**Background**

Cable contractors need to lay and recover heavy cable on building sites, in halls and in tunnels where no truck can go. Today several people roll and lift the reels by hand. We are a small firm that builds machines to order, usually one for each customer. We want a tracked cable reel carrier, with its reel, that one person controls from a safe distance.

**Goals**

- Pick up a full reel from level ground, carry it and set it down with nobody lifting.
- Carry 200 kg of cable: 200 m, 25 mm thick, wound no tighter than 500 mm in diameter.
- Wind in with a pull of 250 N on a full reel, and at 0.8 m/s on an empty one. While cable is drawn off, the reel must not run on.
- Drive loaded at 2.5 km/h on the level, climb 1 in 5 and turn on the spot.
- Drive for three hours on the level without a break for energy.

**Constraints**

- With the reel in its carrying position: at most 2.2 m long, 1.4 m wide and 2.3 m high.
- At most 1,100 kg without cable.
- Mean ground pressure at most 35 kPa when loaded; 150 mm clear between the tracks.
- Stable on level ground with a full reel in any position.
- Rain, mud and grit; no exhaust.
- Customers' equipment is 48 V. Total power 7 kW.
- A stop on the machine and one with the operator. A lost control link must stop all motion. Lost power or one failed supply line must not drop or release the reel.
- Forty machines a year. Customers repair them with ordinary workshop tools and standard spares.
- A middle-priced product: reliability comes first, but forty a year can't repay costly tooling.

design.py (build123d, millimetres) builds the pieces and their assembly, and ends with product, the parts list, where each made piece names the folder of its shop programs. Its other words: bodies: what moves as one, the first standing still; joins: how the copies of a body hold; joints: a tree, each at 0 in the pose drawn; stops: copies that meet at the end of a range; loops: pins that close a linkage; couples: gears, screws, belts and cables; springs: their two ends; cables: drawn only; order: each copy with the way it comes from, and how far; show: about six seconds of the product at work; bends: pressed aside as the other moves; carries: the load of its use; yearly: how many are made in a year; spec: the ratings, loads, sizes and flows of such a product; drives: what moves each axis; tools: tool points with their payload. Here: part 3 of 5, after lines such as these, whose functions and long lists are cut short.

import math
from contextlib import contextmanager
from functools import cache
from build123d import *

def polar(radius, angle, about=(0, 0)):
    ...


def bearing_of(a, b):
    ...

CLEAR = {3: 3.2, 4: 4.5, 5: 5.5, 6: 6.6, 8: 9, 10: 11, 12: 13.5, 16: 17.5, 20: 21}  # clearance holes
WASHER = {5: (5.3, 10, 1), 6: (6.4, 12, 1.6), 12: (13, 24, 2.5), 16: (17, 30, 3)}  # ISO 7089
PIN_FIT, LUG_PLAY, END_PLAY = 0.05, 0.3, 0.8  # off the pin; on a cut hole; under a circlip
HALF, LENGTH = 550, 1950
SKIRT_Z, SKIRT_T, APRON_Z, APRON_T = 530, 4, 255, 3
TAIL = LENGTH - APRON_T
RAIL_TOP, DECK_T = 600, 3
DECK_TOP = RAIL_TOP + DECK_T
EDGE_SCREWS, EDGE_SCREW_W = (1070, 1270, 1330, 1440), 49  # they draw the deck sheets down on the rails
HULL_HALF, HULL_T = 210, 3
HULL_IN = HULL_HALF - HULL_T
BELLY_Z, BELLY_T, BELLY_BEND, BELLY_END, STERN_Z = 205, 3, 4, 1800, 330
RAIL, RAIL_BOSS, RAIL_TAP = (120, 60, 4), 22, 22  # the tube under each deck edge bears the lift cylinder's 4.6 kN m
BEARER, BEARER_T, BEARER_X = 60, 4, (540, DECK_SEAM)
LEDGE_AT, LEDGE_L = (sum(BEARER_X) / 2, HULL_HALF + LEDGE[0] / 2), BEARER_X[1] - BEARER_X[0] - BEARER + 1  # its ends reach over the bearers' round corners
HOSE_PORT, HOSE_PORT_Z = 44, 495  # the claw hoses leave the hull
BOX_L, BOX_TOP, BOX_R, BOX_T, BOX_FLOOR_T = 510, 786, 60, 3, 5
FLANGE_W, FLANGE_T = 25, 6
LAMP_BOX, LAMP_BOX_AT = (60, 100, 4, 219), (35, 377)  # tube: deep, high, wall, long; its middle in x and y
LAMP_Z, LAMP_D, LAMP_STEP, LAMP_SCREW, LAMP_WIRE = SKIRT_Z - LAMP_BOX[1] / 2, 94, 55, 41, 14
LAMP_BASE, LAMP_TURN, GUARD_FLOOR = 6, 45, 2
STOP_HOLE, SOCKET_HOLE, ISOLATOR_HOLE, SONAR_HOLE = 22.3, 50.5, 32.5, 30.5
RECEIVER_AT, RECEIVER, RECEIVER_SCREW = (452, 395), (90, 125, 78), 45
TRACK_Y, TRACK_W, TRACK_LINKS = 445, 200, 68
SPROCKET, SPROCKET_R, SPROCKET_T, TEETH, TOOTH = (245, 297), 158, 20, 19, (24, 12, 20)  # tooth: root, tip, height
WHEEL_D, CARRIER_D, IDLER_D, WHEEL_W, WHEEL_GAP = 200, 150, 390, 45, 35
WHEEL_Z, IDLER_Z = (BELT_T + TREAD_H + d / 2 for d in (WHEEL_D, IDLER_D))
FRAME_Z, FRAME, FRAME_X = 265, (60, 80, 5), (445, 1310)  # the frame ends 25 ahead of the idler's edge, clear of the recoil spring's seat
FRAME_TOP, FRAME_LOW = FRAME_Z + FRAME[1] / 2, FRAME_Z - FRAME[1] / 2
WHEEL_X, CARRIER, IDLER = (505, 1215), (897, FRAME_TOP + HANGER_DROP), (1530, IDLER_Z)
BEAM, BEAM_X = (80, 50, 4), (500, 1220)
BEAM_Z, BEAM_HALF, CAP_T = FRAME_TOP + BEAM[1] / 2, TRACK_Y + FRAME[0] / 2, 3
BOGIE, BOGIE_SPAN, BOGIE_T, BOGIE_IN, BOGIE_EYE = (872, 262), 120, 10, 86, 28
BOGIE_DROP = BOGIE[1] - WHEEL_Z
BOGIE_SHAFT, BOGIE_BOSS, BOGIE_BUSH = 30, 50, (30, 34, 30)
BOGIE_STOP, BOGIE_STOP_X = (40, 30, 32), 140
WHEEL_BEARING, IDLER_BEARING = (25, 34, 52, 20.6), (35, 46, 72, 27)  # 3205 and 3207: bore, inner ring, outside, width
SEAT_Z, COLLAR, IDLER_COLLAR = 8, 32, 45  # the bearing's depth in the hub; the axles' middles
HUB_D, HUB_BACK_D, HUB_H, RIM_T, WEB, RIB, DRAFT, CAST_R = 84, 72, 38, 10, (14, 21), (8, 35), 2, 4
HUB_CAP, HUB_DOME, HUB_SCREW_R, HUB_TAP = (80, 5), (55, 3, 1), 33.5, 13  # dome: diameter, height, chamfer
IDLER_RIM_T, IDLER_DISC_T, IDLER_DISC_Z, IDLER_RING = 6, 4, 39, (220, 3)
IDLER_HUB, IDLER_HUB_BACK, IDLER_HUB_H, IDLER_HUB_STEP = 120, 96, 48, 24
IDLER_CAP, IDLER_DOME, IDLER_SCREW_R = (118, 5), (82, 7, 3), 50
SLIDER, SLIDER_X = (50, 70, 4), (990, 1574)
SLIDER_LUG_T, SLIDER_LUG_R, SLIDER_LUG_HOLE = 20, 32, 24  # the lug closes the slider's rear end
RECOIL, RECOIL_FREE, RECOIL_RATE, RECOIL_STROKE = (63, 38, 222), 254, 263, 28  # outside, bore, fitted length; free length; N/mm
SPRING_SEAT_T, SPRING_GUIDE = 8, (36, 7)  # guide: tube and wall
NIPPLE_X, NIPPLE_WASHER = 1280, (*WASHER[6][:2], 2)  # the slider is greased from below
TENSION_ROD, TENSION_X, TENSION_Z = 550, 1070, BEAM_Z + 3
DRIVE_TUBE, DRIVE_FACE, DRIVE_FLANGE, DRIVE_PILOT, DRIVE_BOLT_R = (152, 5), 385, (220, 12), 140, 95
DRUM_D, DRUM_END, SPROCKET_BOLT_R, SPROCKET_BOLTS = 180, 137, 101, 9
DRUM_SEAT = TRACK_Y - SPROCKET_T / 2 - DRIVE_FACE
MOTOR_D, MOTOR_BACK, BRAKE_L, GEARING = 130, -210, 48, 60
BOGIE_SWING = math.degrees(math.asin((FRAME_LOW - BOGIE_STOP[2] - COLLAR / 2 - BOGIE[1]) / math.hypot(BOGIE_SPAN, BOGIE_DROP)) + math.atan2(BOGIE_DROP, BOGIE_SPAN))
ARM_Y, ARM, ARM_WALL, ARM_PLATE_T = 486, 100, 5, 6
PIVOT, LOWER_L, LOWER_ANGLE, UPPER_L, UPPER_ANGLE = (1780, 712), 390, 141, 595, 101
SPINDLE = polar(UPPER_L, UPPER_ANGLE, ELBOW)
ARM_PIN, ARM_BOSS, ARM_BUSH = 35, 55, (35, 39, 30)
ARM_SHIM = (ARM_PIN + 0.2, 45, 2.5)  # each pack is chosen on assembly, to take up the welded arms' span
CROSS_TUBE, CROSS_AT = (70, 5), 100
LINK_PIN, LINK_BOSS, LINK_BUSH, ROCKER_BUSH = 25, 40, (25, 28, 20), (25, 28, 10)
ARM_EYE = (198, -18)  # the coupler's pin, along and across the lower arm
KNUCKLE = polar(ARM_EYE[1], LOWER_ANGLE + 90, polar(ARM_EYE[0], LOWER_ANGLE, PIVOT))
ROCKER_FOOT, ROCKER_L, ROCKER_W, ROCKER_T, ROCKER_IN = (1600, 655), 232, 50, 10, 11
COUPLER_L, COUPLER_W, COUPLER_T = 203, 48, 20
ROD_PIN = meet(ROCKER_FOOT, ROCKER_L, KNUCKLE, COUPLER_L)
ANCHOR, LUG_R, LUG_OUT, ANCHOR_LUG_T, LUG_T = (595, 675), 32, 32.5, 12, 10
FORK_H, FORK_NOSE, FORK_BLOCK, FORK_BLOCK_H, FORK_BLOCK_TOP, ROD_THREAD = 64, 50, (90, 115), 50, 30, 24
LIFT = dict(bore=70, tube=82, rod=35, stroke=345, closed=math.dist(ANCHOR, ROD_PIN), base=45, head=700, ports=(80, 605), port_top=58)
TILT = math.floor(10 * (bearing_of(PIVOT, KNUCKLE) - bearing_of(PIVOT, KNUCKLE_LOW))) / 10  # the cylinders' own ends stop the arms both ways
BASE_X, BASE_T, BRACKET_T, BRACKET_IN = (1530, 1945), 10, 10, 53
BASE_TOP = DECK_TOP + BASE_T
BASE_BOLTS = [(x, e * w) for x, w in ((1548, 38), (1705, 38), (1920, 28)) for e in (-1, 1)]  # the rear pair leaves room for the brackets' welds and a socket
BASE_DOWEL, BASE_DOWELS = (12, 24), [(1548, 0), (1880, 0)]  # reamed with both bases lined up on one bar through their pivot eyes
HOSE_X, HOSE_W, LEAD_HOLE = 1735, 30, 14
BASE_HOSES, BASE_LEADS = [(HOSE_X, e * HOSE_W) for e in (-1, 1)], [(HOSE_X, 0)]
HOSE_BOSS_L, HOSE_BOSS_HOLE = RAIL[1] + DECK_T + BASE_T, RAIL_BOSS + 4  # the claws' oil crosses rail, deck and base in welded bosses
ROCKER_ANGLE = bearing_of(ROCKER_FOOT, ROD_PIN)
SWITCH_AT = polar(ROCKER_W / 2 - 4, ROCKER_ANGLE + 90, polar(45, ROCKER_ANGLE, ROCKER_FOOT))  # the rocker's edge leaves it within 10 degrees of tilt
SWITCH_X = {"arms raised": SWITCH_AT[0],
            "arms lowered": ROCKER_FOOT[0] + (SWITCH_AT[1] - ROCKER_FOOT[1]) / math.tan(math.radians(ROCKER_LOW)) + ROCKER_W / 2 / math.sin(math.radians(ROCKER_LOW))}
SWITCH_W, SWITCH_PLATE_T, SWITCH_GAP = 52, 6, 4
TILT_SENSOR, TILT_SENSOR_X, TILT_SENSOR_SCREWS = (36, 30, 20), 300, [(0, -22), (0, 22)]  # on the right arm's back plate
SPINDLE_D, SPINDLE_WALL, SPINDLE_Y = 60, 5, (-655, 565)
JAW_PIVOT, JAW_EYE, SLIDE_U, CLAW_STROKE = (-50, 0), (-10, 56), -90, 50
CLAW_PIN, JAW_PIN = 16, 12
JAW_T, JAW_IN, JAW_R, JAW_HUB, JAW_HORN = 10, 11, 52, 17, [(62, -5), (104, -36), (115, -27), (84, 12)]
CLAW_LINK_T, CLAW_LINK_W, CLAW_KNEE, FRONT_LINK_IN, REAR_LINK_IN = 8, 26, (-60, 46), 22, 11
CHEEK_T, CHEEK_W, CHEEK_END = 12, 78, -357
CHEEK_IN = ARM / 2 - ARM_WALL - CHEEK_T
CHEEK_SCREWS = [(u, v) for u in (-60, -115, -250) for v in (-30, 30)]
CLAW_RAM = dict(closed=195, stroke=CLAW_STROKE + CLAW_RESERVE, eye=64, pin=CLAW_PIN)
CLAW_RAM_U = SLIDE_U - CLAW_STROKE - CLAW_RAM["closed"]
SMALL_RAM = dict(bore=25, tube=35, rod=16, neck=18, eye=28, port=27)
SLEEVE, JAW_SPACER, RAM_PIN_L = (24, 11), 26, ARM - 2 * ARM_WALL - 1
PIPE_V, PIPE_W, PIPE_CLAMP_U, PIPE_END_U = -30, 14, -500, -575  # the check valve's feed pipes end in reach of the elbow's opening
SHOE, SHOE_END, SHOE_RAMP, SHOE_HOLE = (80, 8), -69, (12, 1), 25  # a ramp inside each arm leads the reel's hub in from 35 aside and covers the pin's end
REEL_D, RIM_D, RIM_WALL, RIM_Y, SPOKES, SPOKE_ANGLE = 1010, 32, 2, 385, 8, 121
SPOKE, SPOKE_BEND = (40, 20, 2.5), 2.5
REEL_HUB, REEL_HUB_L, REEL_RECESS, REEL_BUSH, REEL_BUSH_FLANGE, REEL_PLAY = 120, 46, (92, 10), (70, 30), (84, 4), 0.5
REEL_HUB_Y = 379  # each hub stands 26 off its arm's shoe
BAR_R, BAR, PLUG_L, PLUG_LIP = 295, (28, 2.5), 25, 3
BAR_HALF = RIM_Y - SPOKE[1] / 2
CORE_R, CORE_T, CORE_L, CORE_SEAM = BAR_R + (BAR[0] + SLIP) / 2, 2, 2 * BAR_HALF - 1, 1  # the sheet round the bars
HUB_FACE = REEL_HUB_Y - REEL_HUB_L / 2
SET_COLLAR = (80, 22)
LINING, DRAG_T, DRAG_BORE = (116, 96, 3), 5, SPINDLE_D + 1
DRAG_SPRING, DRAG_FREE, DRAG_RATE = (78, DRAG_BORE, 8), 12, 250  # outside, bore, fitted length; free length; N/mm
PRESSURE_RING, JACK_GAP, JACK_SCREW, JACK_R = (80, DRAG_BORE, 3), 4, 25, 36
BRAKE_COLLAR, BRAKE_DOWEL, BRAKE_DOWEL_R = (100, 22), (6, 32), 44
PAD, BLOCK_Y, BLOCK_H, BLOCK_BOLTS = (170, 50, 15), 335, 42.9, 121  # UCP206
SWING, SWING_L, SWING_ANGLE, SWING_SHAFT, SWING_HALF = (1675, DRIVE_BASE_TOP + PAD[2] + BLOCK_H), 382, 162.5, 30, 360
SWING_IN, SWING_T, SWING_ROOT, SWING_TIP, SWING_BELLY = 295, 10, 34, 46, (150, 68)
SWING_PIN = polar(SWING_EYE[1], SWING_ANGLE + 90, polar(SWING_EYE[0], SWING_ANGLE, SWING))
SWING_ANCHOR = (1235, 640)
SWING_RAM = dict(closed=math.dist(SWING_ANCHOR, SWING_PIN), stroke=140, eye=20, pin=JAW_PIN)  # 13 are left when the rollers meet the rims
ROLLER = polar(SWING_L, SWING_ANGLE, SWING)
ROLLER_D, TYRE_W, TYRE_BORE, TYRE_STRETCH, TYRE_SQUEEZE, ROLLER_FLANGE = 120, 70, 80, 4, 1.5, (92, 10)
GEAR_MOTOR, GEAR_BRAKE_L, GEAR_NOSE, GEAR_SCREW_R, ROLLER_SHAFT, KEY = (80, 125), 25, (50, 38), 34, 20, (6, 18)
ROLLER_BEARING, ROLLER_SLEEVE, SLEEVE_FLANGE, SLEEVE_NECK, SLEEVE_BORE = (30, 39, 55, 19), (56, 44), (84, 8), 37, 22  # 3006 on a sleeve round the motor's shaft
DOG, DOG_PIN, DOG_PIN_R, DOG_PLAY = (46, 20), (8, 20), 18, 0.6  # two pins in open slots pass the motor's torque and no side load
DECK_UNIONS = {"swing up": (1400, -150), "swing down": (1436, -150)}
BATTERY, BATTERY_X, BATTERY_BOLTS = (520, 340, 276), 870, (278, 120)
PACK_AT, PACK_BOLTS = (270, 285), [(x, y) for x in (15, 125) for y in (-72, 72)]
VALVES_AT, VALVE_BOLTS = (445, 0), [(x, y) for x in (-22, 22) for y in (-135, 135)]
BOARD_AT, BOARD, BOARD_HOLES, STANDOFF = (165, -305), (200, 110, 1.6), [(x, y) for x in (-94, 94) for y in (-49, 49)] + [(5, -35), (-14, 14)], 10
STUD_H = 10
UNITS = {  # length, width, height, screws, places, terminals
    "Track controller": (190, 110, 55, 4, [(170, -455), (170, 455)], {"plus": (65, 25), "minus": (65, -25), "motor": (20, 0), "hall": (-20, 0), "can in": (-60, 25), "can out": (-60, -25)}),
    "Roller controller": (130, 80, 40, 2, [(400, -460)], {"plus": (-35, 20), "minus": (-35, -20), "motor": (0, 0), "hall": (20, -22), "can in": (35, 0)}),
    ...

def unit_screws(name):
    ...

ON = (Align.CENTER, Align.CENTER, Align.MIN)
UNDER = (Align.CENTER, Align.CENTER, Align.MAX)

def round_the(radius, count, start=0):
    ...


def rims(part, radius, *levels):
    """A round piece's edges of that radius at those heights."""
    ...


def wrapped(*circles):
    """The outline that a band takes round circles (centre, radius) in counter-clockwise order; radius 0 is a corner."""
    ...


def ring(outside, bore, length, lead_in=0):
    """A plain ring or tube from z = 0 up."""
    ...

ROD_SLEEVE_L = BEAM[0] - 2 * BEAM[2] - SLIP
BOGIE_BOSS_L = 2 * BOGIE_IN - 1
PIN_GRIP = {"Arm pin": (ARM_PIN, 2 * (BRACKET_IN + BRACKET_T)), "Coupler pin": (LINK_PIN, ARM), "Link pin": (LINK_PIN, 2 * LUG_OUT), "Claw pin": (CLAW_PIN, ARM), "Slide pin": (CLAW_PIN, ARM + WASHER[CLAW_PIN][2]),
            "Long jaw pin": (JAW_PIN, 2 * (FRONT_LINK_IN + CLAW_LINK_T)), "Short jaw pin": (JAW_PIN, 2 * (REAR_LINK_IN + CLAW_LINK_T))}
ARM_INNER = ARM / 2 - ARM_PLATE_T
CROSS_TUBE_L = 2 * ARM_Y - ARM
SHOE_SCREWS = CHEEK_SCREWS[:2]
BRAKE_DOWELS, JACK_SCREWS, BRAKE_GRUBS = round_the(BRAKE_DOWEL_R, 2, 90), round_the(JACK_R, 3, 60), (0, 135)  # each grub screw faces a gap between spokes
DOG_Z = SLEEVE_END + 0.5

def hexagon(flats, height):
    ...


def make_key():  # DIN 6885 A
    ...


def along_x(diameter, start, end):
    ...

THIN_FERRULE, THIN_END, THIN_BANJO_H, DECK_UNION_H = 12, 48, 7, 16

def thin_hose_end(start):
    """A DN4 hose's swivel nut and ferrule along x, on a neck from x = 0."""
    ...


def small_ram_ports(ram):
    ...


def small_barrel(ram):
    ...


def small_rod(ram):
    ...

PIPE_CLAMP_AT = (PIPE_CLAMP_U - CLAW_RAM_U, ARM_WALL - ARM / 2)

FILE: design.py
@cache
def make_claw_valve():  # flanged on the barrel's ports, it locks the oil in, so that a burst hose leaves the jaws shut
    (base, head), end = small_ram_ports(CLAW_RAM), PIPE_END_U - CLAW_RAM_U + THIN_END
    with BuildPart() as valve:
        with Locations((base + 20, PIPE_V + 2)):
            Box(60, 26, 44)
        with Locations((head, PIPE_V + 4)):
            Box(14, 22, 14)
        add(along_x(SMALL_RAM["tube"], 0, CLAW_RAM["closed"]), mode=Mode.SUBTRACT)
        with Locations((0, PIPE_V)):
            add(along_x(8, base, head))
        for w in (-PIPE_W, PIPE_W):
            with Locations((0, PIPE_V, w)):
                add(along_x(8, end, base))
            with Locations((end, PIPE_V, w)):
                add(thin_hose_end(12), rotation=(0, 0, 180))
        with Locations(Location((*PIPE_CLAMP_AT, 0), (90, 0, 0))):  # the pipes' twin clamp
            Box(24, 52, 26, align=UNDER)
            Hole(6 / 2, 14)
    return valve.part


@cache
def make_claw_rod():
    return small_rod(CLAW_RAM)


@cache
def make_swing_barrel():
    with BuildPart() as barrel:
        add(small_barrel(SWING_RAM))
        with Locations([(x, SMALL_RAM["port"] - 3) for x in small_ram_ports(SWING_RAM)]):  # elbows for the hoses
            Box(14, 20, 14)
    return barrel.part


@cache
def make_swing_rod():
    return small_rod(SWING_RAM)


# ================================================================ bought units of the friction drive
BLOCK_FOOT, BLOCK_GRUB = 17, 18.6


@cache
def make_pillow_block():  # UCP206; the shaft lies along z
    with BuildPart() as block:
        with Locations((0, -BLOCK_H)):
            Box(165, BLOCK_FOOT, 48, align=(Align.CENTER, Align.MIN, Align.CENTER))
        fillet(block.edges().filter_by(Axis.Y), 12)
        with BuildSketch():
            add(wrapped(((-44, 5 - BLOCK_H), 0), ((44, 5 - BLOCK_H), 0), ((0, 0), 41)))
        extrude(amount=31 / 2, both=True)
        Hole(39.8 / 2)
        with Locations((0, 0, -15), (0, 0, 15)):
            Cylinder(29, 10, mode=Mode.SUBTRACT)
        with Locations([Location((s * BLOCK_BOLTS / 2, 0, 0), (90, 0, 0)) for s in (-1, 1)]):
            Hole(17 / 2)
    return block.part


@cache
def make_block_insert():
    with BuildPart() as insert:
        with Locations((0, 0, -15.9)):
            add(ring(39.7, SWING_SHAFT, 38.1))
        with Locations(Pos(0, 0, BLOCK_GRUB) * Rot(-90, 0, 0)):
            Cylinder(6 / 2, SWING_SHAFT, align=ON, mode=Mode.SUBTRACT)
    return insert.part


@cache
def make_gear_motor():
    with BuildPart() as motor:
        Cylinder(GEAR_MOTOR[0] / 2, GEAR_MOTOR[1], align=UNDER)
        chamfer(rims(motor, GEAR_MOTOR[0] / 2, -GEAR_MOTOR[1]), 1)
        with Locations((0, 0, -55)):
            add(ring(GEAR_MOTOR[0] + 2, GEAR_MOTOR[0] - 2, 2), mode=Mode.SUBTRACT)  # the joint of motor and gearbox
        Cylinder(GEAR_NOSE[0] / 2, GEAR_NOSE[1], align=ON)
        with Locations((0, 0, -40)):
            Cylinder(ROLLER_SHAFT / 2 + 0.05, 80, align=ON, mode=Mode.SUBTRACT)
            Cylinder(20.1, 20.2, align=ON, mode=Mode.SUBTRACT)
        with Locations(round_the(GEAR_SCREW_R, 4, 45)):
            Hole(6 / 2, 14)
    return motor.part


GEAR_END = -GEAR_MOTOR[1] - GEAR_BRAKE_L


@cache
def make_gear_motor_brake():
    with BuildPart() as brake:
        with Locations((0, 0, GEAR_END)):
            Cylinder(GEAR_MOTOR[0] / 2, GEAR_BRAKE_L, align=ON)
        chamfer(rims(brake, GEAR_MOTOR[0] / 2, GEAR_END), 3)
    return brake.part


@cache
def make_gear_motor_shaft():
    with BuildPart() as shaft:
        with Locations((0, 0, -39.9)):
            Cylinder(ROLLER_SHAFT / 2, DOG_Z + DOG[1] + 39.9, align=ON)
            Cylinder(20, 20, align=ON)
        add(make_key(), mode=Mode.SUBTRACT)
    return shaft.part


@cache
def make_roller_tyre():
    with BuildPart() as tyre:
        add(ring(ROLLER_D, TYRE_BORE - TYRE_STRETCH, TYRE_W))  # the bore as moulded; the hub stretches it
        fillet(rims(tyre, ROLLER_D / 2, 0, TYRE_W), 6)
        chamfer(rims(tyre, (TYRE_BORE - TYRE_STRETCH) / 2, 0, TYRE_W), TYRE_STRETCH / 2)
    return tyre.part


# ================================================================ fittings on the front; z points out of the panel
@cache
def make_lamp():
    with BuildPart() as lamp:
        Cylinder(LAMP_D / 2, LAMP_BASE, align=ON)
        Cylinder(LAMP_SCREW - 5, 26, align=ON)
        fillet(rims(lamp, LAMP_SCREW - 5, 26), 14)
        Cylinder(LAMP_WIRE / 2 - 1, 8, align=UNDER)
        with Locations((0, -LAMP_SCREW), (0, LAMP_SCREW)):
            Hole(CLEAR[4] / 2)
    return lamp.part


@cache
def make_panel_nut(size):
    with BuildPart() as nut:
        add(hexagon(size + 8, 6))
        Hole(size / 2)
    return nut.part


def panel_unit(thread, depth, *steps):
    """A threaded body behind the panel, and round steps (diameter, height, edge radius) before it."""
    with BuildPart(mode=Mode.PRIVATE) as unit:
        Cylinder(thread / 2, depth, align=UNDER)
        for diameter, height, edge in steps:
            Cylinder(diameter / 2, height, align=ON)
            fillet(rims(unit, diameter / 2, height), edge)
    return unit.part


PANEL_DEPTH = 40


@cache
def make_sonar():
    return panel_unit(30, PANEL_DEPTH, (46, 10, 4), (30, 18, 6))


@cache
def make_charge_socket():
    with BuildPart() as socket:
        add(panel_unit(50, PANEL_DEPTH, (88, 8, 3), (72, 30, 10)))
        with Locations((0, 38, 8)):
            Box(26, 12, 18, align=ON)  # the flap's hinge
    return socket.part


@cache
def make_isolator():
    with BuildPart() as isolator:
        add(panel_unit(32, PANEL_DEPTH, (66, 16, 6)))
        with BuildSketch(Plane.XY.offset(16)):
            SlotOverall(52, 16, rotation=90)
        extrude(amount=18, taper=6)
    return isolator.part


@cache
def make_stop_guard():
    with BuildPart() as guard:
        Cylinder(30, 30, align=ON)
        with Locations((0, 0, 30)):
            CounterBoreHole(STOP_HOLE / 2, 26, 30 - GUARD_FLOOR)
    return guard.part


@cache
def make_stop_button():
    with BuildPart() as button:
        add(panel_unit(22, PANEL_DEPTH + GUARD_FLOOR, (29.5, 11, 1)))
        Cylinder(9, 20, align=ON)
        with Locations((0, 0, 17)):
            Cylinder(20, 15, align=ON)
        fillet(rims(button, 20, 32), 9)
    return button.part


SWITCH_L, SWITCH_REACH = 55, SWITCH_W - ROCKER_IN - ROCKER_T - SWITCH_GAP


@cache
def make_proximity_switch():
    with BuildPart() as switch:
        with Locations((0, 0, -SWITCH_REACH - SWITCH_PLATE_T)):
            Cylinder(12 / 2, SWITCH_L, align=ON)
        add(hexagon(17, 4))
    return switch.part


# ================================================================ supply, controllers and hydraulics
FOOT_T, BATTERY_FOOT = 4, 8
BATTERY_POSTS, BATTERY_POST_Z, BATTERY_POST_L = {"plus": -85, "minus": -55, "charge": -25, "data": 5}, 215, 20


@cache
def make_unit(name):
    length, width, height, _, _, terminals = UNITS[name]
    with BuildPart() as unit:
        with BuildSketch():
            RectangleRounded(length, width, 4)
            with Locations(unit_screws(name)):
                Circle(CLEAR[5] / 2, mode=Mode.SUBTRACT)
        extrude(amount=FOOT_T)
        Box(length - 26, width, height, align=ON)
        chamfer(unit.edges().group_by(Axis.Z)[-1], 2)
        with Locations([(*at, height) for at in terminals.values()]):
            Cylinder(8, STUD_H, align=ON)
    return unit.part


@cache
def make_tilt_sensor():
    with BuildPart() as sensor:
        with BuildSketch():
            RectangleRounded(TILT_SENSOR[0], 2 * TILT_SENSOR_SCREWS[1][1] + 12, 4)
            with Locations(TILT_SENSOR_SCREWS):
                Circle(CLEAR[5] / 2, mode=Mode.SUBTRACT)
        extrude(amount=FOOT_T)
        Box(*TILT_SENSOR, align=ON)
        chamfer(sensor.edges().group_by(Axis.Z)[-1], 2)
    return sensor.part


@cache
def make_battery():
    length, width, height = BATTERY
    with BuildPart() as battery:
        Box(*BATTERY, align=ON)
        fillet(battery.edges().filter_by(Axis.Z), 12)
        Box(2 * BATTERY_BOLTS[0] + 30, width - 40, BATTERY_FOOT, align=ON)
        with GridLocations(2 * BATTERY_BOLTS[0], 2 * BATTERY_BOLTS[1], 2, 2):
            Hole(CLEAR[10] / 2)
        with Locations([(0, y, BATTERY_POST_Z) for y in BATTERY_POSTS.values()]):
            add(along_x(22, -length / 2 - BATTERY_POST_L, 0))
    return battery.part


PACK_TOP = 135
PACK_PORTS = {"pressure": (35, -25), "return": (12, -25), "plus": (35, 25), "minus": (12, 25), "relay": (24, 0)}


@cache
def make_power_pack():
    with BuildPart() as pack:
        with Locations((-105, 0, 14)):
            Box(210, 175, 165, align=ON)  # 6 litre tank
        fillet(pack.edges(), 18)
        with Locations((24, 0, 0)):
            Box(56, 120, PACK_TOP, align=ON)  # pump and relief valve
        with Locations((70, 0, 0)):
            Box(140, 164, FOOT_T + 2, align=ON)
        with Locations((0, 0, 70)):
            add(along_x(114, 50, 205))  # motor
        with Locations(PACK_BOLTS):
            Hole(CLEAR[6] / 2)
        with Locations([(*at, PACK_TOP) for at in PACK_PORTS.values()]):
            Cylinder(9, STUD_H, align=ON)
        with Locations((-150, 0, 179)):
            Cylinder(20, 16, align=ON)  # filler and breather
    return pack.part


VALVE_H = 60
VALVE_PORTS = {"left raise": (-20, -105), "left lower": (-20, -80), "coils": (-20, -40), "return": (-20, 20), "pressure": (-20, 45), "right lower": (-20, 80), "right raise": (-20, 105)}
VALVE_SIDE_PORTS, VALVE_SIDE_Z = {"left shut": -105, "left open": -85, "swing up": -65, "swing down": 65, "right open": 85, "right shut": 105}, 40


@cache
def make_valve_bank():  # its compensator, reducing valves and accumulator are not drawn
    with BuildPart() as bank:
        Box(70, 250, VALVE_H, align=ON)
        Box(70, 290, FOOT_T + 2, align=ON)
        with Locations(VALVE_BOLTS):
            Hole(CLEAR[6] / 2)
        with Locations([(16, 40 * k - 100, VALVE_H) for k in range(6)]):
            Cylinder(17, 55, align=ON)  # coils
        with Locations([(*at, VALVE_H) for at in VALVE_PORTS.values()]):
            Cylinder(9, STUD_H, align=ON)
        with Locations([(0, y, VALVE_SIDE_Z) for y in VALVE_SIDE_PORTS.values()]):
            add(along_x(14, -35 - STUD_H, 0))
    return bank.part


@cache
def make_control_board():
    with BuildPart() as board:
        with BuildSketch():
            Rectangle(*BOARD[:2])
            with Locations(BOARD_HOLES):
                Circle(CLEAR[3] / 2, mode=Mode.SUBTRACT)
        extrude(amount=BOARD[2])
    return board.part


# ================================================================ radio
@cache
def make_receiver():
    with BuildPart() as receiver:
        Box(*RECEIVER, align=ON)
        fillet(receiver.edges().filter_by(Axis.Z), 6)
        chamfer(receiver.edges().group_by(Axis.Z)[-1], 3)
        Cylinder(8, 12, align=UNDER)  # socket
        with Locations((0, -RECEIVER_SCREW), (0, RECEIVER_SCREW)):
            Hole(5 / 2, 12)
    return receiver.part


HANDSET, HANDSET_BASE, HANDSET_TOP, GUARD_Y, GUARD_D = (150, 250), 30, 116, 128, 6


@cache
def make_handset_base():
    with BuildPart() as base:
        Box(*HANDSET, HANDSET_BASE, align=(Align.MIN, Align.CENTER, Align.MIN))
        fillet(base.edges().filter_by(Axis.Z), 18)
        chamfer(base.edges().group_by(Axis.Z)[0], 10)
    return base.part


HANDSET_PANEL = [(132, 54), (58, HANDSET_TOP)]


@cache
def make_handset_case():
    with BuildPart() as case:
        with BuildSketch(Plane.XZ):
            Polygon((0, HANDSET_BASE), (HANDSET[0], HANDSET_BASE), (HANDSET[0], 50), *HANDSET_PANEL, (8, HANDSET_TOP), align=None)
        extrude(amount=HANDSET[1] / 2, both=True)
        with BuildSketch():
            RectangleRounded(*HANDSET, 18, align=(Align.MIN, Align.CENTER))
        extrude(amount=HANDSET_TOP, mode=Mode.INTERSECT)
    return case.part


@cache
def make_handset_controls():
    slope = math.dist(*HANDSET_PANEL)
    with BuildPart() as controls:
        Box(slope - 6, HANDSET[1] - 24, 3, align=ON)
        for y in (-72, 72):  # joysticks in their boots
            with Locations((0, y, 3)):
                Cone(26, 8, 24, align=ON)
                Cylinder(7, 52, align=ON)
                with Locations((0, 0, 56)):
                    Sphere(13)
        with Locations([(x, y, 3) for x in (-25, 20) for y in (-24, 0, 24)]):
            Cylinder(4, 16, align=ON)  # toggles
    return controls.part


@cache
def make_handset_stop():
    with BuildPart() as stop:
        Cylinder(11, 6, align=ON)
        with Locations((0, 0, 6)):
            Cylinder(18, 10, align=ON)
        fillet(rims(stop, 18, 16), 6)
    return stop.part


@cache
def make_handset_guard():
    with BuildPart() as guard:
        with BuildLine(Plane.XZ) as path:
            FilletPolyline((22, HANDSET_BASE), (22, 128), (48, 166), (120, 166), (184, 108), (146, 56), (80, 56), radius=12)
        with BuildSketch(Plane((22, 0, HANDSET_BASE))):
            Circle(GUARD_D / 2)
        sweep(path=path.line)
    return guard.part


STRAP = (24, 2)


@cache
def make_handset_strap():
    with BuildPart() as strap:
        with BuildSketch(Plane.YZ):  # the part that hangs over the case
            with BuildLine() as path:
                FilletPolyline((120, 6), (92, 70), (20, 112), (-50, 62), (-116, 104), radius=28)
            trace(path.line, STRAP[0])
        extrude(amount=-STRAP[1])
    return strap.part


@cache
def make_handset_sling():
    with BuildPart() as sling:
        with BuildSketch(Plane.XZ):
            with BuildLine():
                FilletPolyline((HANDSET_PANEL[0][0], HANDSET_PANEL[0][1] + 36), (232, 0), (262, 0), radius=30)
                offset(amount=STRAP[1], side=Side.LEFT)
            make_face()
        extrude(amount=STRAP[0] / 2, both=True)
    return sling.part


# ================================================================ where each copy goes, what holds it, and in which order
SIDES = {"left": -1, "right": 1}
UP, DOWN, FORE, AFT, LEFT, RIGHT = (0, 0, 1), (0, 0, -1), (-1, 0, 0), (1, 0, 0), (0, -1, 0), (0, 1, 0)
FLIP = Rot(180, 0, 0)
PLACES, BODIES = {}, {"chassis": []}
JOINS, JOINTS, STOPS, LOOPS, COUPLES, BENDS, SPRINGS, DRIVES, ORDER = ([] for _ in range(9))
BENCHES = [ORDER]


def xyz(point, y=0):
    return point[0], y, point[1]


def side(point=(0, 0), y=0, angle=0, facing=-1):
    """A frame on an axis across the machine: x at that angle in the side view, z to the left."""
    return Plane(xyz(point, y), x_dir=xyz(polar(1, angle)), z_dir=(0, facing, 0)).location


def outward(s, point, y, angle=0):
    return side(point, s * y, angle, s)


def front(y, z, x=0):
    return Plane((x, y, z), x_dir=LEFT, z_dir=FORE).location


def up(frame, z):
    return frame * Pos(0, 0, z)


def pair(frame, inner, thickness):
    """Places for two plates, one each side of a frame's plane."""
    return up(frame, inner), up(frame, -inner - thickness)


def spots(frame, points, z=0):
    return [frame * Pos(x, y, z) for x, y in points]


def spot(frame, x=0, y=0, z=0):
    return tuple(round(v, 3) for v in (frame * Pos(x, y, z)).position)

def toward(frame, x=0, y=0, z=0):
    return tuple(round(v, 6) + 0 for v in (frame * Pos(x, y, z)).position - frame.position)


def place(piece, at, body="chassis"):
    PLACES.setdefault(piece, []).append(at)
    BODIES.setdefault(body, []).append(f"{piece}-{len(PLACES[piece])}")
    return BODIES[body][-1]


def step(copies, way, travel, *then):
    """From its place the piece would leave so far along the way, and then by the further moves."""
    route = {"path": [[travel * v for v in way], *then]} if then else {"from": way, "travel": travel}
    BENCHES[-1].append({"put": list(copies), **(route if BENCHES[-1] else {})})


def join(kind, copies, others):
    JOINS.extend([a, b, kind] for a in copies for b in others)


def fit(piece, *places, way=None, travel=60, then=(), body="chassis", weld=(), press=()):
    """Copies that come in along a way, or else each down its own z."""
    copies = [place(piece, at, body) for at in places]
    ways = [way or toward(at, z=1) for at in places]
    for each in dict.fromkeys(ways):
        step([copy for copy, w in zip(copies, ways) if w == each], each, travel, *then)
    join("weld", copies, weld)
    join("press", copies, press)
    return copies


@contextmanager
def aside(name, way, travel, *then):
    """What is fitted inside is built on a bench first, and then comes in as one."""
    BENCHES.append([])
    yield
    name = f"{name} {sum(s.get('group', '').startswith(name) for s in ORDER) + 1}"
    ORDER.append({"group": name, "steps": BENCHES.pop()})
    step(["@" + name], way, travel, *then)


def hinge(name, on, at, moves=None, **more):
    JOINTS.append({"name": name, "type": "hinge", "on": on, "moves": moves or name, "at": at, "axis": RIGHT, **more})


def slide(name, on, moves, at, axis, stroke, **more):
    JOINTS.append({"name": name, "type": "slide", "on": on, "moves": moves, "at": at, "axis": axis, "range": stroke, **more})


def close_loop(first, second, at):
    LOOPS.append({"between": [first, second], "at": at, "axis": RIGHT})


def pin(piece, frame, body="chassis", eye=(), washer=False, then=()):
    """A headed pin about the frame's middle, and its circlip; its seat is pressed into the eye."""
    # The claws' and the swing cylinder's lightly loaded pins are greased and float; each is listed with one of its eyes' bodies
    size, grip = PIN_GRIP[piece]
    copies = fit(piece, up(frame, grip / 2), travel=grip + 15, then=then, body=body, press=eye)
    if washer:
        fit(f"Washer M{size}", up(frame, WASHER[size][2] - grip / 2 - END_PLAY / 2) * FLIP, travel=12, body=body)
    join("clamp", fit(f"Circlip {size}", up(frame, -grip / 2 - END_PLAY) * FLIP, travel=8, body=body), copies)


# ---------------------------------------------------------------- the welded body; every weld is a MAG fillet
def weld_body():
    belly = fit("Belly plate", Pos())
    hull = [fit("Hull side", side(y=s * (HULL_HALF - HULL_T / 2) + HULL_T / 2), way=(0, s, 0), weld=belly)[0] for s in SIDES.values()]
    nose = [fit("Nose cheek", side(y=s * (HULL_HALF - HULL_T / 2) + HULL_T / 2), way=(0, s, 0), weld=belly + [plate])[0] for s, plate in zip(SIDES.values(), hull)]
    fit("Battery rail", *[Pos(BATTERY_X + s * BATTERY_BOLTS[0], 0, BELLY_Z + BELLY_T) for s in (-1, 1)], travel=450, weld=belly)
    beams = [fit(name, Pos(x, 0, BEAM_Z), way=LEFT, travel=2 * BEAM_HALF, weld=hull)[0] for name, x in zip(("Front beam", "Rear beam"), BEAM_X)]
    fit("Beam end", *[outward(s, (BEAM_X[0], BEAM_Z), BEAM_HALF) for s in SIDES.values()], weld=beams[:1])
    for s, plate in zip(SIDES.values(), hull):
        tube = fit("Drive tube", outward(s, SPROCKET, HULL_HALF), weld=[plate])
        fit("Drive flange", side(SPROCKET, s * (DRIVE_FACE - DRIVE_FLANGE[1] / 2) + DRIVE_FLANGE[1] / 2), way=(0, s, 0), travel=120, weld=tube + beams[:1])
        fit("Rod sleeve", front(s * TRACK_Y, TENSION_Z, BEAM_X[1] + ROD_SLEEVE_L / 2), way=(0, s, 0), weld=beams[1:])
    apron = fit("Apron", Plane.YZ.offset(TAIL).location, weld=hull + belly)
    bearers = fit("Deck bearer", *[Location((x, 0, RAIL_TOP - BEARER / 2), (0, 0, turn)) for x, turn in zip(BEARER_X, (0, 180))], travel=80, weld=hull)
    back = fit("Box back", Plane.YZ.offset(BOX_L - BOX_T).location, way=UP, travel=100, weld=hull + bearers[:1])  # the seam along the bearer keeps rain out of the hull
    floor = fit("Box floor", Pos(0, 0, SKIRT_Z), travel=300, weld=hull + nose + back)
    wall = fit("Box wall", Pos(), way=FORE, travel=BOX_L + 10, weld=nose + back + floor + belly)
    fit("Box flange", Pos(0, 0, BOX_TOP - FLANGE_T), weld=wall + back)
    rails, anchors = [], []
    for s, plate in zip(SIDES.values(), hull):
        fit("Cover ledge", Pos(LEDGE_AT[0], s * LEDGE_AT[1], RAIL_TOP), weld=bearers + [plate])
        with aside("rail", (0, s, 0), 150):
            rails += fit("Deck rail", Location((0, s * ARM_Y, RAIL_TOP - RAIL[1] / 2), (90 - 90 * s, 0, 0)), weld=bearers + back + apron)
            fit("Hose boss", *spots(Pos(0, s * ARM_Y), BASE_HOSES, BASE_TOP), travel=RAIL[1] + 10, weld=rails[-1:])
            fit("Rail boss", *spots(Pos(0, s * ARM_Y), BASE_BOLTS, RAIL_TOP), travel=RAIL[1] + 10, weld=rails[-1:])
    deck = fit("Rear deck", Pos(0, 0, RAIL_TOP), weld=rails + hull + apron + bearers[1:])
    for s, rail in zip(SIDES.values(), rails):
        plate = fit("Anchor plate", Pos(0, s * ARM_Y, RAIL_TOP), travel=200, weld=[rail])
        fit("Deck strip", Pos(0, s * ARM_Y, RAIL_TOP) if s > 0 else Pos(0, s * ARM_Y, DECK_TOP) * FLIP, way=UP, weld=[rail] + deck + plate)
        fit("Painted screw M5x8", *[Pos(x, s * (ARM_Y + EDGE_SCREW_W), DECK_TOP) for x in EDGE_SCREWS], travel=20)
        anchors.append(fit("Anchor lug", *pair(side(y=s * ARM_Y), LUG_OUT - ANCHOR_LUG_T, ANCHOR_LUG_T), way=UP, travel=200, weld=plate))
        fit("Skirt", side(y=s * (HALF - SKIRT_T / 2) + SKIRT_T / 2), way=(0, s, 0), weld=[rail] + deck + plate + apron + wall)
        box = fit("Lamp box", Pos(LAMP_BOX_AT[0], s * LAMP_BOX_AT[1], LAMP_Z), way=FORE, travel=100, weld=floor)
        fit("Lamp box end", *[side((LAMP_BOX_AT[0], LAMP_Z), s * LAMP_BOX_AT[1] + e * LAMP_BOX[3] / 2, facing=e) for e in (-1, 1)], travel=30, weld=box)
    return hull, beams, anchors


def weld_track_frame(s, beams):
    y, axles = s * TRACK_Y, []
    frame = fit("Track frame", Pos(0, y, FRAME_Z), way=DOWN, weld=beams)
    fit("Frame end", front(y, FRAME_Z, FRAME_X[0]), way=DOWN, travel=100, weld=frame)
    for at, axle_at in [(Pos(x, y, FRAME_LOW) * FLIP, (x, WHEEL_Z)) for x in WHEEL_X] + [(Pos(CARRIER[0], y, FRAME_TOP), CARRIER)]:
        post = fit("Axle post", at, way=(0, s, 0), travel=150, weld=frame)
        axles += fit("Wheel axle", outward(s, axle_at, TRACK_Y), travel=150, weld=post)
    boss = fit("Bogie boss", outward(s, BOGIE, TRACK_Y), travel=200, weld=frame)
    stops = fit("Bogie stop", *[Pos(BOGIE[0] + e * BOGIE_STOP_X, y, FRAME_LOW) for e in (-1, 1)], way=DOWN, weld=frame)
    return frame, axles, boss, stops


# ---------------------------------------------------------------- running gear
def ball_bearing(size, at, wheel, axle, hub):
    name = {WHEEL_BEARING: "Wheel", IDLER_BEARING: "Idler", ROLLER_BEARING: "Roller"}[size]
    rings = place(f"{name} bearing outer", at, wheel), place(f"{name} bearing inner", at, axle)
    step(rings, toward(at, z=1), 50)
    join("press", rings[:1], hub)


def weld_idler(at, body):
    hub = fit("Idler hub", at, body=body)
    disc = fit("Idler disc", up(at, IDLER_DISC_Z), body=body, weld=hub)
    fit("Idler doubler", up(at, IDLER_DISC_Z + IDLER_DISC_T), body=body, weld=hub + disc)
    return hub, fit("Idler rim", at, body=body, weld=disc)


def wheel_pair(name, piece, centre, s, on, axle, cap="Hub cap"):
    """Two discs on one axle; the track's guide teeth run between them. Each hub is packed with grease behind its seals."""
    idler = piece == "Idler"
    bearing, hub_height, plate, screw_r = (IDLER_BEARING, IDLER_HUB_H, IDLER_CAP[1], IDLER_SCREW_R) if idler else (WHEEL_BEARING, HUB_H, HUB_CAP[1], HUB_SCREW_R)
    treads = {}
    for where, facing in (("outer", s), ("inner", -s)):
        body, at = f"{name} {where}", side(centre, s * TRACK_Y + facing * WHEEL_GAP, 90, facing)
        with aside("wheel", (0, facing, 0), 70):
            hub, tread = weld_idler(at, body) if idler else [fit(piece, at, body=body)] * 2
            fit("Idler seal" if idler else "Wheel seal", at, body=body, press=hub)
            ball_bearing(bearing, up(at, SEAT_Z), body, on, hub)
        join("clamp", fit(f"Circlip {bearing[0]}", up(at, SEAT_Z + bearing[3]), travel=30, body=on), axle)
        if cap == "Bogie hub cap":
            with aside("cap", (0, facing, 0), 30):
                lid = fit(cap, up(at, hub_height), body=body)
                fit("Cap seal", up(at, hub_height + plate + HUB_DOME[1]) * FLIP, travel=25, body=body, press=lid)
        else:
            fit(cap, up(at, hub_height), travel=30, body=body)
        fit("Button screw M6x16", *spots(at, round_the(screw_r, 3), hub_height + plate), travel=35, body=body)
        hinge(body, on, spot(at))
        treads[body] = tread[0]
    return treads


def fit_bogie(name, s, boss, stops):
    body, at, treads, axles = f"{name} bogie", outward(s, BOGIE, TRACK_Y), {}, []
    fit("Bogie bush", *[up(at * turn, BOGIE_BOSS_L / 2 - BOGIE_BUSH[2]) for turn in (Rot(), FLIP)], travel=40, press=boss)
    fit("Bogie shaft", at, travel=200, body=body)
    for number, e in ((2, -1), (3, 1)):
        centre = BOGIE[0] + e * BOGIE_SPAN, WHEEL_Z
        with aside("bogie wheel", DOWN, 200):
            axles += fit("Bogie axle", outward(s, centre, TRACK_Y), body=body)
            treads |= wheel_pair(f"{name} wheel {number}", "Road wheel", centre, s, body, axles[-1:], "Bogie hub cap")
    for facing in (-1, 1):
        plate = side(BOGIE, s * TRACK_Y + facing * BOGIE_IN, 90 + 90 * facing, facing)
        fit("Bogie plate", plate, travel=30, body=body)
        fit("Washer M16", up(plate, BOGIE_T), travel=20, body=body)
        fit("Cap screw M16x40", up(plate, BOGIE_T + WASHER[16][2]), travel=45, body=body)
        fit("Sunk screw M12x30", *spots(plate, [(e * BOGIE_SPAN, -BOGIE_DROP) for e in (-1, 1)], BOGIE_T), travel=35, body=body)
    hinge(body, "chassis", spot(at), range=[-BOGIE_SWING, BOGIE_SWING], holds_by="load")
    STOPS.extend({"joint": body, "at": e * BOGIE_SWING, "between": [axle_copy, stop]} for e, axle_copy, stop in zip((1, -1), axles, stops))
    return treads


def fit_slider(name, s, frame):
    """The spring goes on slack; the nut behind its seat then preloads it, and the two nuts at the beam tension the track."""
    body, y = f"{name} slider", s * TRACK_Y

    def on_rod(x):
        return Plane((x, y, TENSION_Z), x_dir=RIGHT, z_dir=AFT).location

    rod_end, seat = TENSION_X + TENSION_ROD, SLIDER_X[1] - RECOIL[2]
    with aside("tension rod", AFT, 300):
        fit("Tension rod", on_rod(rod_end))
        for piece, at in (("Lock nut M20", on_rod(seat - SPRING_SEAT_T) * FLIP), ("Nut M20", on_rod(BEAM_X[1] + BEAM[0] / 2))):
            fit(piece, at, way=FORE, travel=seat - TENSION_X + 5)
        with aside("spring guide", AFT, 300):
            guide = fit("Spring guide", on_rod(seat), weld=fit("Spring seat", on_rod(seat - SPRING_SEAT_T)))
        spring = fit("Recoil spring", on_rod(seat), travel=300)
    fit("Nut M20", on_rod(BEAM_X[1] - BEAM[0] / 2) * FLIP, travel=120)
    with aside("slider", AFT, 350):
        slider = fit("Idler slider", Pos(0, y, FRAME_Z), body=body)
        lug = fit("Slider lug", on_rod(SLIDER_X[1]), body=body, weld=slider)
        axle = fit("Idler axle", outward(s, IDLER, TRACK_Y), travel=160, body=body, weld=slider)
    stop = fit("Lock nut M20", on_rod(SLIDER_X[1] + SLIDER_LUG_T), travel=60)
    nipple = Pos(NIPPLE_X, y, FRAME_LOW) * FLIP
    fit("Nipple washer", nipple, travel=10)
    fit("Grease nipple", up(nipple, NIPPLE_WASHER[2]), travel=10)
    slide(f"{name} recoil", "chassis", body, xyz(IDLER, y), FORE, [0, RECOIL_STROKE])
    STOPS.extend({"joint": f"{name} recoil", "at": at, "between": lug + other} for at, other in ((0, stop), (RECOIL_STROKE, guide)))
    SPRINGS.append({"copy": spring[0], "from": ["chassis", spot(on_rod(seat))], "to": [body, spot(on_rod(SLIDER_X[1]))]})
    return body, axle


def drive_frame(s):
    return outward(s, SPROCKET, DRIVE_FACE, 90 + 90 * s)


def fit_wheel_drive(name, s):
    at, joint, body = drive_frame(s), f"{name} track", f"{name} sprocket"
    stator, brake, housing = (place(piece, at) for piece in ("Motor stator", "Motor brake", "Reducer housing"))
    rotor, drum = place("Motor rotor", at, f"{name} rotor"), place("Reducer drum", at, body)
    step([stator, brake, housing, rotor, drum], (0, s, 0), 300)
    for x, z in round_the(DRIVE_BOLT_R, 6):
        fit("Hex bolt M10x30", at * Pos(x, z, -DRIVE_FLANGE[1]) * FLIP, travel=35, then=[toward(at, 0.3 * x, 0.3 * z), (-400, 0, 0) if z > 1 else (0, 0, -150)])
    sprocket = fit("Sprocket", up(at, DRUM_SEAT), travel=120, body=body)
    track = place("Track", side(y=s * TRACK_Y))
    # The sprocket hangs in the endless track as it goes on its drum; the track is laid slack round the road wheels and the bare axles of carrier roller and idler
    ORDER.append({"put": [track], "in_place": "wound"})
    fit("Cap screw M10x35", *spots(at, round_the(SPROCKET_BOLT_R, SPROCKET_BOLTS), DRUM_SEAT + SPROCKET_T), travel=100, body=body)
    hinge(joint, "chassis", spot(at), body)
    hinge(f"{name} rotor", "chassis", spot(at))
    COUPLES.append({"follows": f"{name} rotor", "drive": joint, "ratio": -GEARING, "between": [rotor, drum], "unit": True})
    DRIVES.append({"joint": joint, "by": [stator, rotor], "rated": 345, "peak": 675, "speed": 300, "brake": True})  # 6.4 and 12.5 N m at the motor, less a tenth in the reducer
    return sprocket[0], track


def fit_running_gear(name, s, frame, axles, boss, stops):
    slider, treads = fit_slider(name, s, frame), {}
    for number, x, axle in zip((1, 4), WHEEL_X, axles):
        treads |= wheel_pair(f"{name} wheel {number}", "Road wheel", (x, WHEEL_Z), s, "chassis", [axle])
    on_bogie = fit_bogie(name, s, boss, stops)
    sprocket, track = fit_wheel_drive(name, s)
    # With the slider drawn in, a disc goes on from each side of the guide teeth
    treads |= wheel_pair(f"{name} carrier", "Carrier roller", CARRIER, s, "chassis", axles[2:])
    treads |= wheel_pair(f"{name} idler", "Idler", IDLER, s, *slider, "Idler cap")
    # The track runs round and bends with the bogie, but is listed with the chassis
    COUPLES.extend({"follows": joint, "drive": f"{name} track", "between": [tread, sprocket], "belt": track} for joint, tread in (treads | on_bogie).items())
    BENDS.extend([track, tread] for tread in on_bogie.values())


# ---------------------------------------------------------------- arms, claws and reel
def lower_arm(s):
    return side(PIVOT, s * ARM_Y, LOWER_ANGLE)


def upper_arm(s):
    return side(SPINDLE, s * ARM_Y, UPPER_ANGLE)


def inner_face(s):
    return side(SPINDLE, s * (ARM_Y - ARM / 2), UPPER_ANGLE, -s)


def lift_frame(s):
    return side(ANCHOR, s * ARM_Y, bearing_of(ANCHOR, ROD_PIN))


def claw_ram_frame(s):
    return upper_arm(s) * Pos(CLAW_RAM_U, 0, 0)


def banjos(s):
    return [lift_frame(s) * Pos(x, LIFT["port_top"], 0) * Rot(-90, 0, 0) * Rot(0, 0, turn) for x, turn in zip(LIFT["ports"], (0, 180))]


def from_below(piece, points):
    for x, y in points:  # inside the hull a nut comes in by the deck cover's opening
        fit(piece, Pos(x, y, RAIL_TOP) * FLIP, travel=90, then=[(BATTERY_X - x, 0, 0), (0, 0, 300)] if abs(y) < HULL_IN else [(0, 0, -480)])


def back_plate(s):
    return lower_arm(s) * Pos(0, -ARM / 2, 0) * Rot(-90, 0, 0)


def hose_ends(s):
    return spots(Pos(0, s * ARM_Y), BASE_HOSES, BASE_TOP)


def thin_banjos(s):
    """Under the rail, toward the hull; the outer one points past the inner."""
    return [up(at, -HOSE_BOSS_L) * Rot(0, 0, -s * (90 + 35 * (e == s))) * FLIP for e, at in zip((-1, 1), hose_ends(s))]


SWITCH_FRAMES = {name: up(side((x, SWITCH_AT[1]), ARM_Y), SWITCH_W + SWITCH_PLATE_T) for name, x in SWITCH_X.items()}
TILT_SENSOR_FRAME = back_plate(1) * Pos(TILT_SENSOR_X, 0, ARM_PLATE_T)


def fit_arm_base(s, hull_side):
    at, plan = side(y=s * ARM_Y), Pos(0, s * ARM_Y)
    with aside("arm base", UP, 100):
        base = fit("Arm base", up(plan, DECK_TOP))
        brackets = fit("Pivot bracket", *pair(at, BRACKET_IN, BRACKET_T), way=UP, weld=base)
        lugs = fit("Rocker lug", *pair(at, LUG_OUT - LUG_T, LUG_T), way=UP, weld=base)
        if s > 0:
            fit("Switch bracket", *[at * Pos(x - SWITCH_AT[0], 0, SWITCH_W) for x in SWITCH_X.values()], way=UP, weld=base)
    fit("Hex bolt M12x30", *spots(plan, BASE_BOLTS, BASE_TOP), travel=35)  # class 10.9
    fit("Dowel 12x24", *spots(plan, BASE_DOWELS, BASE_TOP - BASE_DOWEL[1]), travel=30, press=base)
    fit("Hose end", *hose_ends(s), travel=15)
    fit("Thin banjo", *thin_banjos(s), travel=15)
    fit("Lead grommet", *spots(plan, BASE_LEADS, BASE_TOP), travel=80, press=base)
    fit("Port grommet", outward(s, (HOSE_X, HOSE_PORT_Z), HULL_HALF), travel=15, press=[hull_side])
    return brackets, lugs


def weld_arm(s):
    at, upper = lower_arm(s), upper_arm(s)
    back = fit("Arm back plate", back_plate(s), body="arms")
    plates = []
    for e, plate, boss in zip((-1, 1), pair(at, ARM_INNER, ARM_PLATE_T), pair(at * Pos(*ARM_EYE, 0), ROCKER_IN, ARM_INNER - ROCKER_IN)):
        plates += fit("Arm side plate", plate, way=(0, e, 0), body="arms", weld=back)
        fit("Coupler boss", boss, way=toward(at, y=1), travel=100, body="arms", weld=plates[-1:])
    boss = fit("Arm boss", up(at, -ARM / 2), travel=ARM + 10, body="arms", weld=plates)
    fit("Arm tube", upper, way=toward(upper, x=1), body="arms", weld=plates + back)
    return plates, boss


def fit_claw_cylinder(name, s):
    at, rod, out = upper_arm(s), f"{name} claw rod", CLAW_STROKE
    with aside("claw cylinder", toward(at, x=1), -PIPE_END_U):
        ram = [place("Claw barrel", claw_ram_frame(s), "arms"), place("Claw rod", claw_ram_frame(s) * Pos(out, 0, 0), rod)]
        step(ram + [place("Claw valve", claw_ram_frame(s), "arms")], UP, 0)
        fit("Ram pin", claw_ram_frame(s), travel=100, body="arms")
        cheeks = [fit("Claw cheek", cheek, way=(0, e, 0), travel=30, body="arms")[0] for e, cheek in zip((-1, 1), pair(at, CHEEK_IN, CHEEK_T))]
    for face, points in ((outward(s, SPINDLE, ARM_Y + ARM / 2, UPPER_ANGLE), CHEEK_SCREWS), (inner_face(s), CHEEK_SCREWS[len(SHOE_SCREWS):])):
        fit("Painted screw M6x16", *spots(face, points), travel=20, body="arms")
    fit("Painted screw M6x16", at * Pos(PIPE_CLAMP_U, -ARM / 2, 0) * Rot(90, 0, 0), travel=20, body="arms")
    fit("Guide shoe", inner_face(s), travel=20, body="arms")
    fit("Sunk screw M6x25", *spots(inner_face(s), SHOE_SCREWS, SHOE[1]), travel=30, body="arms")
    slide(f"{name} claw", "arms", rod, spot(at, SLIDE_U), toward(at, x=-1), [0, out])
    STOPS.append({"joint": f"{name} claw", "at": out, "between": ram})
    DRIVES.append({"joint": f"{name} claw", "by": ram, "rated": 1450, "peak": 2450, "speed": 50, "brake": True})  # pull and push at 5 MPa
    return cheeks


def fit_jaws(name, s, spindle):
    at, rod, head = upper_arm(s), f"{name} claw rod", outward(s, SPINDLE, ARM_Y, UPPER_ANGLE)
    for which, frame, inner, eye_pin in (("rear", at * FLIP, REAR_LINK_IN, "Short jaw pin"), ("front", at, FRONT_LINK_IN, "Long jaw pin")):
        jaw_body, eye = f"{name} {which} jaw", frame * Pos(*JAW_EYE, 0)
        links = [f"{name} {which} link {k}" for k in (1, 2)]
        with aside("jaw", toward(frame, y=1), 150):
            if which == "rear":
                STOPS.append({"joint": f"{name} claw", "at": 0, "between": fit("Rear jaw", up(frame, -JAW_T), body=jaw_body) + spindle})
            else:
                spacer = fit("Jaw spacer", up(eye, -JAW_IN), body=jaw_body)
                for e, plate in zip((1, -1), pair(frame, JAW_IN, JAW_T)):
                    fit("Front jaw", plate, way=toward(frame, z=e), body=jaw_body, weld=spacer)
            for e, plate, link in zip((1, -1), pair(frame, inner, CLAW_LINK_T), links):
                fit("Claw link", plate, way=toward(frame, z=e), body=link)
            pin(eye_pin, Location(eye.position, head.orientation), jaw_body)
        hinge(jaw_body, "arms", spot(at, *JAW_PIVOT))
        for link in links:
            hinge(link, rod, spot(at, SLIDE_U))
            close_loop(link, jaw_body, spot(eye))
    fit("Pivot sleeve", *pair(at * Pos(*JAW_PIVOT, 0), CHEEK_IN - SLEEVE[1], SLEEVE[1]), way=toward(at, y=-1), travel=100, body="arms")
    pin("Claw pin", head * Pos(*JAW_PIVOT, 0), "arms")
    pin("Slide pin", head * Pos(SLIDE_U, 0, -WASHER[CLAW_PIN][2] / 2), rod, washer=True)


def fit_coupler(name, s, plates):
    at, body = side(ROD_PIN, s * ARM_Y + COUPLER_T / 2, bearing_of(ROD_PIN, KNUCKLE)), f"{name} coupler"
    with aside("coupler", toward(at, x=-1), 400):
        link = fit("Coupler", at, body=body)
        fit("Link bush", *spots(at, [(0, 0), (COUPLER_L, 0)]), travel=30, body=body, press=link)
    pin("Coupler pin", side(KNUCKLE, s * ARM_Y), "arms", plates[:1])


def fit_linkage(name, s, lugs, anchors):
    y, rocker, coupler, barrel, rod = s * ARM_Y, f"{name} rocker", f"{name} coupler", f"{name} lift barrel", f"{name} lift rod"
    at = side(ROCKER_FOOT, y, ROCKER_ANGLE)
    with aside("rocker", UP, 100):
        spacer = fit("Rocker spacer", up(at, -ROCKER_IN), body=rocker)
        links = [fit("Rocker link", link, way=(0, e, 0), body=rocker, weld=spacer) for e, link in zip((-1, 1), pair(at, ROCKER_IN, ROCKER_T))]
        for link, face in zip(links, (at, at * FLIP)):
            fit("Link bush", up(face, ROCKER_IN + ROCKER_T - LINK_BUSH[2]), travel=30, body=rocker, press=link)
            fit("Rocker bush", face * Pos(ROCKER_L, 0, ROCKER_IN), travel=30, body=rocker, press=link)
    pin("Link pin", side(ROCKER_FOOT, y), eye=lugs[:1])
    at = lift_frame(s)
    fork = at * Pos(LIFT["closed"], 0, 0)
    heel = fork * Pos(-FORK_BLOCK[1], 0, 0)
    with aside("lift cylinder", UP, 200):
        ram = [place("Lift barrel", at, barrel), place("Lift rod", at, rod)]
        step(ram, UP, 0)
        fit("Link bush", at, at * FLIP, travel=30, body=barrel, press=ram[:1])
        fit("Thin nut M24", heel * Rot(0, -90, 0), way=toward(at, x=1), body=rod)
        with aside("fork", toward(at, x=1), 40):
            block = fit("Fork block", heel * Rot(0, 90, 0), body=rod)
            cheeks = [fit("Fork cheek", cheek, way=(0, e, 0), body=rod, weld=block)[0] for e, cheek in zip((-1, 1), pair(fork, LUG_OUT - LUG_T, LUG_T))]
        fit("Set screw M8x16", heel * Pos((FORK_BLOCK[1] - FORK_BLOCK[0]) / 2, ROD_THREAD / 2 + 16, 0) * Rot(-90, 0, 0), travel=25, body=rod)
        fit("Banjo", *banjos(s), travel=20, body=barrel)
    pin("Link pin", side(ANCHOR, y), eye=anchors[:1])
    hinge(rocker, "chassis", xyz(ROCKER_FOOT, y))
    hinge(coupler, rocker, xyz(ROD_PIN, y))
    hinge(barrel, "chassis", xyz(ANCHOR, y))
    slide(f"{name} lift", barrel, rod, xyz(ROD_PIN, y), toward(at, x=1), [0, LIFT["stroke"]])
    close_loop(coupler, "arms", xyz(KNUCKLE, y))
    close_loop(rod, rocker, xyz(ROD_PIN, y))
    return ram, cheeks


def weld_flange(s):
    at = outward(s, SPINDLE, RIM_Y, SPOKE_ANGLE)
    frames = [at * Rot(0, 0, 360 * k / SPOKES) for k in range(SPOKES)]
    rim = fit("Reel rim", at, body="reel")
    spokes = [fit("Spoke", frame, way=toward(frame, x=-1), travel=10, body="reel", weld=rim)[0] for frame in frames]
    hub = fit("Reel hub", up(at, REEL_HUB_Y - RIM_Y), body="reel", weld=spokes)
    for k in range(SPOKES * (s > 0)):  # the far flange has the lattices
        sector, beside = frames[k] * Rot(0, 0, 180 / SPOKES), [spokes[k], spokes[(k + 1) % SPOKES]]
        fit("Rim lattice", sector, body="reel", weld=beside + rim)
        if k % 2:
            fit("Hub lattice", sector, body="reel", weld=beside)
    fit("Reel bush", up(at, HUB_FACE + REEL_RECESS[1] - RIM_Y) * FLIP, body="reel", press=hub)
    return [frame * Pos(BAR_R, 0, SPOKE[2] - SPOKE[1] / 2) for frame in frames], hub


def fit_brake():
    """Lining, washer, spring, ring and collar follow each other inward from the left hub's face."""
    lining = side(SPINDLE, -HUB_FACE, UPPER_ANGLE, 1)
    washer = up(lining, LINING[2])
    spring = up(washer, DRAG_T)
    pressure = up(spring, DRAG_SPRING[2])
    collar = up(pressure, PRESSURE_RING[2] + JACK_GAP)
    seat = fit("Brake collar", collar, body="arms")
    fit("Dowel 6x32", *spots(washer, BRAKE_DOWELS), way=LEFT, travel=20, body="arms", press=seat)
    fit("Set screw M6x25", *spots(pressure, JACK_SCREWS, PRESSURE_RING[2] + JACK_SCREW), travel=30, body="arms")
    fit("Pressure ring", pressure, way=LEFT, travel=30, body="arms")
    fit("Drag spring", spring, way=LEFT, travel=30, body="arms")
    plate = fit("Drag washer", washer, way=LEFT, travel=30, body="arms")
    pad = fit("Brake lining", lining, way=LEFT, travel=30, body="arms")
    join("glue", pad, plate)
    return collar, pad


def fit_reel():
    """A collar inside each hub keeps the spindle in the reel, and leaves its ends bare for the claws."""
    with aside("flange", LEFT, 0):
        screws, hub = weld_flange(-1)
    with aside("drum", RIGHT, 30):
        sheet = fit("Core sheet", side(SPINDLE, CORE_L / 2, SPOKE_ANGLE), body="reel")
        for centre in [polar(BAR_R, SPOKE_ANGLE + 360 * k / SPOKES, SPINDLE) for k in range(SPOKES)]:
            with aside("core bar", RIGHT, 2 * BAR_HALF):
                bar = fit("Core bar", side(centre, BAR_HALF - PLUG_LIP), body="reel", weld=sheet)
                fit("Bar plug", *[outward(s, centre, BAR_HALF) for s in SIDES.values()], travel=30, body="reel", weld=bar)
    fit("Painted screw M10x20", *screws, travel=30, body="reel")
    with aside("flange", RIGHT, 60):
        screws, _ = weld_flange(1)
    fit("Painted screw M10x20", *screws, travel=30, body="reel")
    plain = outward(1, SPINDLE, HUB_FACE + REEL_RECESS[1] - REEL_BUSH_FLANGE[1] - SET_COLLAR[1], UPPER_ANGLE)
    gap = xyz(polar(230, SPOKE_ANGLE + 180 / SPOKES))  # the sheet closes the core, so collar and brake go in between two spokes of the left flange
    fit("Set collar", plain, way=LEFT, travel=100, then=[gap, (0, -800, 0)], body="arms")
    with aside("brake", RIGHT, 100, gap, (0, -300, 0)):
        brake, lining = fit_brake()
    spindle = fit("Spindle", side(SPINDLE, SPINDLE_Y[1]), travel=1100, body="arms")
    fit("Set screw M8x10", plain * Pos(SET_COLLAR[0] / 2, 0, SET_COLLAR[1] / 2) * Rot(0, 90, 0), travel=200, then=[(0, 150, 0)], body="arms")
    fit("Set screw M8x16", *[brake * Rot(0, 0, angle) * Pos(SPINDLE_D / 2 + 16, 0, BRAKE_COLLAR[1] / 2) * Rot(0, 90, 0) for angle in BRAKE_GRUBS], travel=190, then=[(0, -200, 0)], body="arms")
    hinge("reel", "arms", xyz(SPINDLE), holds_by=lining + hub)  # the drive roller turns it by friction, but only when swung up, so no couple is listed
    return spindle


def fit_arms(brackets, lugs, anchors):
    rams, forks = zip(*[fit_linkage(name, s, *eyes) for (name, s), *eyes in zip(SIDES.items(), lugs, anchors)])
    with aside("arms", UP, 300):
        with aside("arm", LEFT, 0):
            left, left_boss = weld_arm(-1)
        cross = fit("Cross tube", side(polar(CROSS_AT, LOWER_ANGLE, PIVOT), CROSS_TUBE_L / 2), way=RIGHT, body="arms", weld=left[1:])
        with aside("arm", RIGHT, 60):
            right, right_boss = weld_arm(1)
        join("weld", cross, right[:1])
        for s, boss in zip(SIDES.values(), (left_boss, right_boss)):
            fit("Arm bush", *[up(lower_arm(s) * turn, ARM / 2 - ARM_BUSH[2]) for turn in (Rot(), FLIP)], travel=40, body="arms", press=boss)
        cheeks = [cheek for name, s in SIDES.items() for cheek in fit_claw_cylinder(name, s)]
        fit("Tilt sensor", TILT_SENSOR_FRAME, travel=100, body="arms")
        fit("Button screw M5x10", *spots(TILT_SENSOR_FRAME, TILT_SENSOR_SCREWS, FOOT_T), travel=20, body="arms")
        for (name, s), plates in zip(SIDES.items(), (left, right)):
            fit_coupler(name, s, plates)
    for (name, s), bracket, fork in zip(SIDES.items(), brackets, forks):
        fit("Arm shim", *pair(side(PIVOT, s * ARM_Y), BRACKET_IN - ARM_SHIM[2], ARM_SHIM[2]), way=UP)
        pin("Arm pin", side(PIVOT, s * ARM_Y), eye=bracket[:1])
        pin("Link pin", side(ROD_PIN, s * ARM_Y), f"{name} lift rod", fork[:1], then=[(0, -30, 0), (0, 0, 900)])
    hinge("tilt", "chassis", xyz(PIVOT), "arms", range=[0, TILT])
    # Both cylinders pull in parallel at 12 MPa, on a lever of 46 mm at the least; only the left one is named
    # The board meters their proportional valve by the tilt sensor: 3 l/min give the full speed at the ground, and the joystick inches below that
    DRIVES.append({"joint": "tilt", "by": rams[0], "rated": 3150, "peak": 3150, "speed": 10, "brake": True})
    fit("Proximity switch", *SWITCH_FRAMES.values(), travel=40)
    with aside("reel", xyz(polar(1, UPPER_ANGLE)), 100):
        spindle = fit_reel()
    join("rests", spindle, cheeks)  # the jaws clamp it into these saddles, and with the claws open it stays on the ground with its reel
    for name, s in SIDES.items():
        fit_jaws(name, s, spindle)


# ---------------------------------------------------------------- friction drive
SWING_RAM_FRAME = side(SWING_ANCHOR, 0, bearing_of(SWING_ANCHOR, SWING_PIN))
DECK_UNION_FRAMES = {port: Location((*at, DECK_TOP), (0, 0, 135)) for port, at in DECK_UNIONS.items()}


def roller_frame(s):
    return outward(s, ROLLER, SWING_IN, SWING_ANGLE)
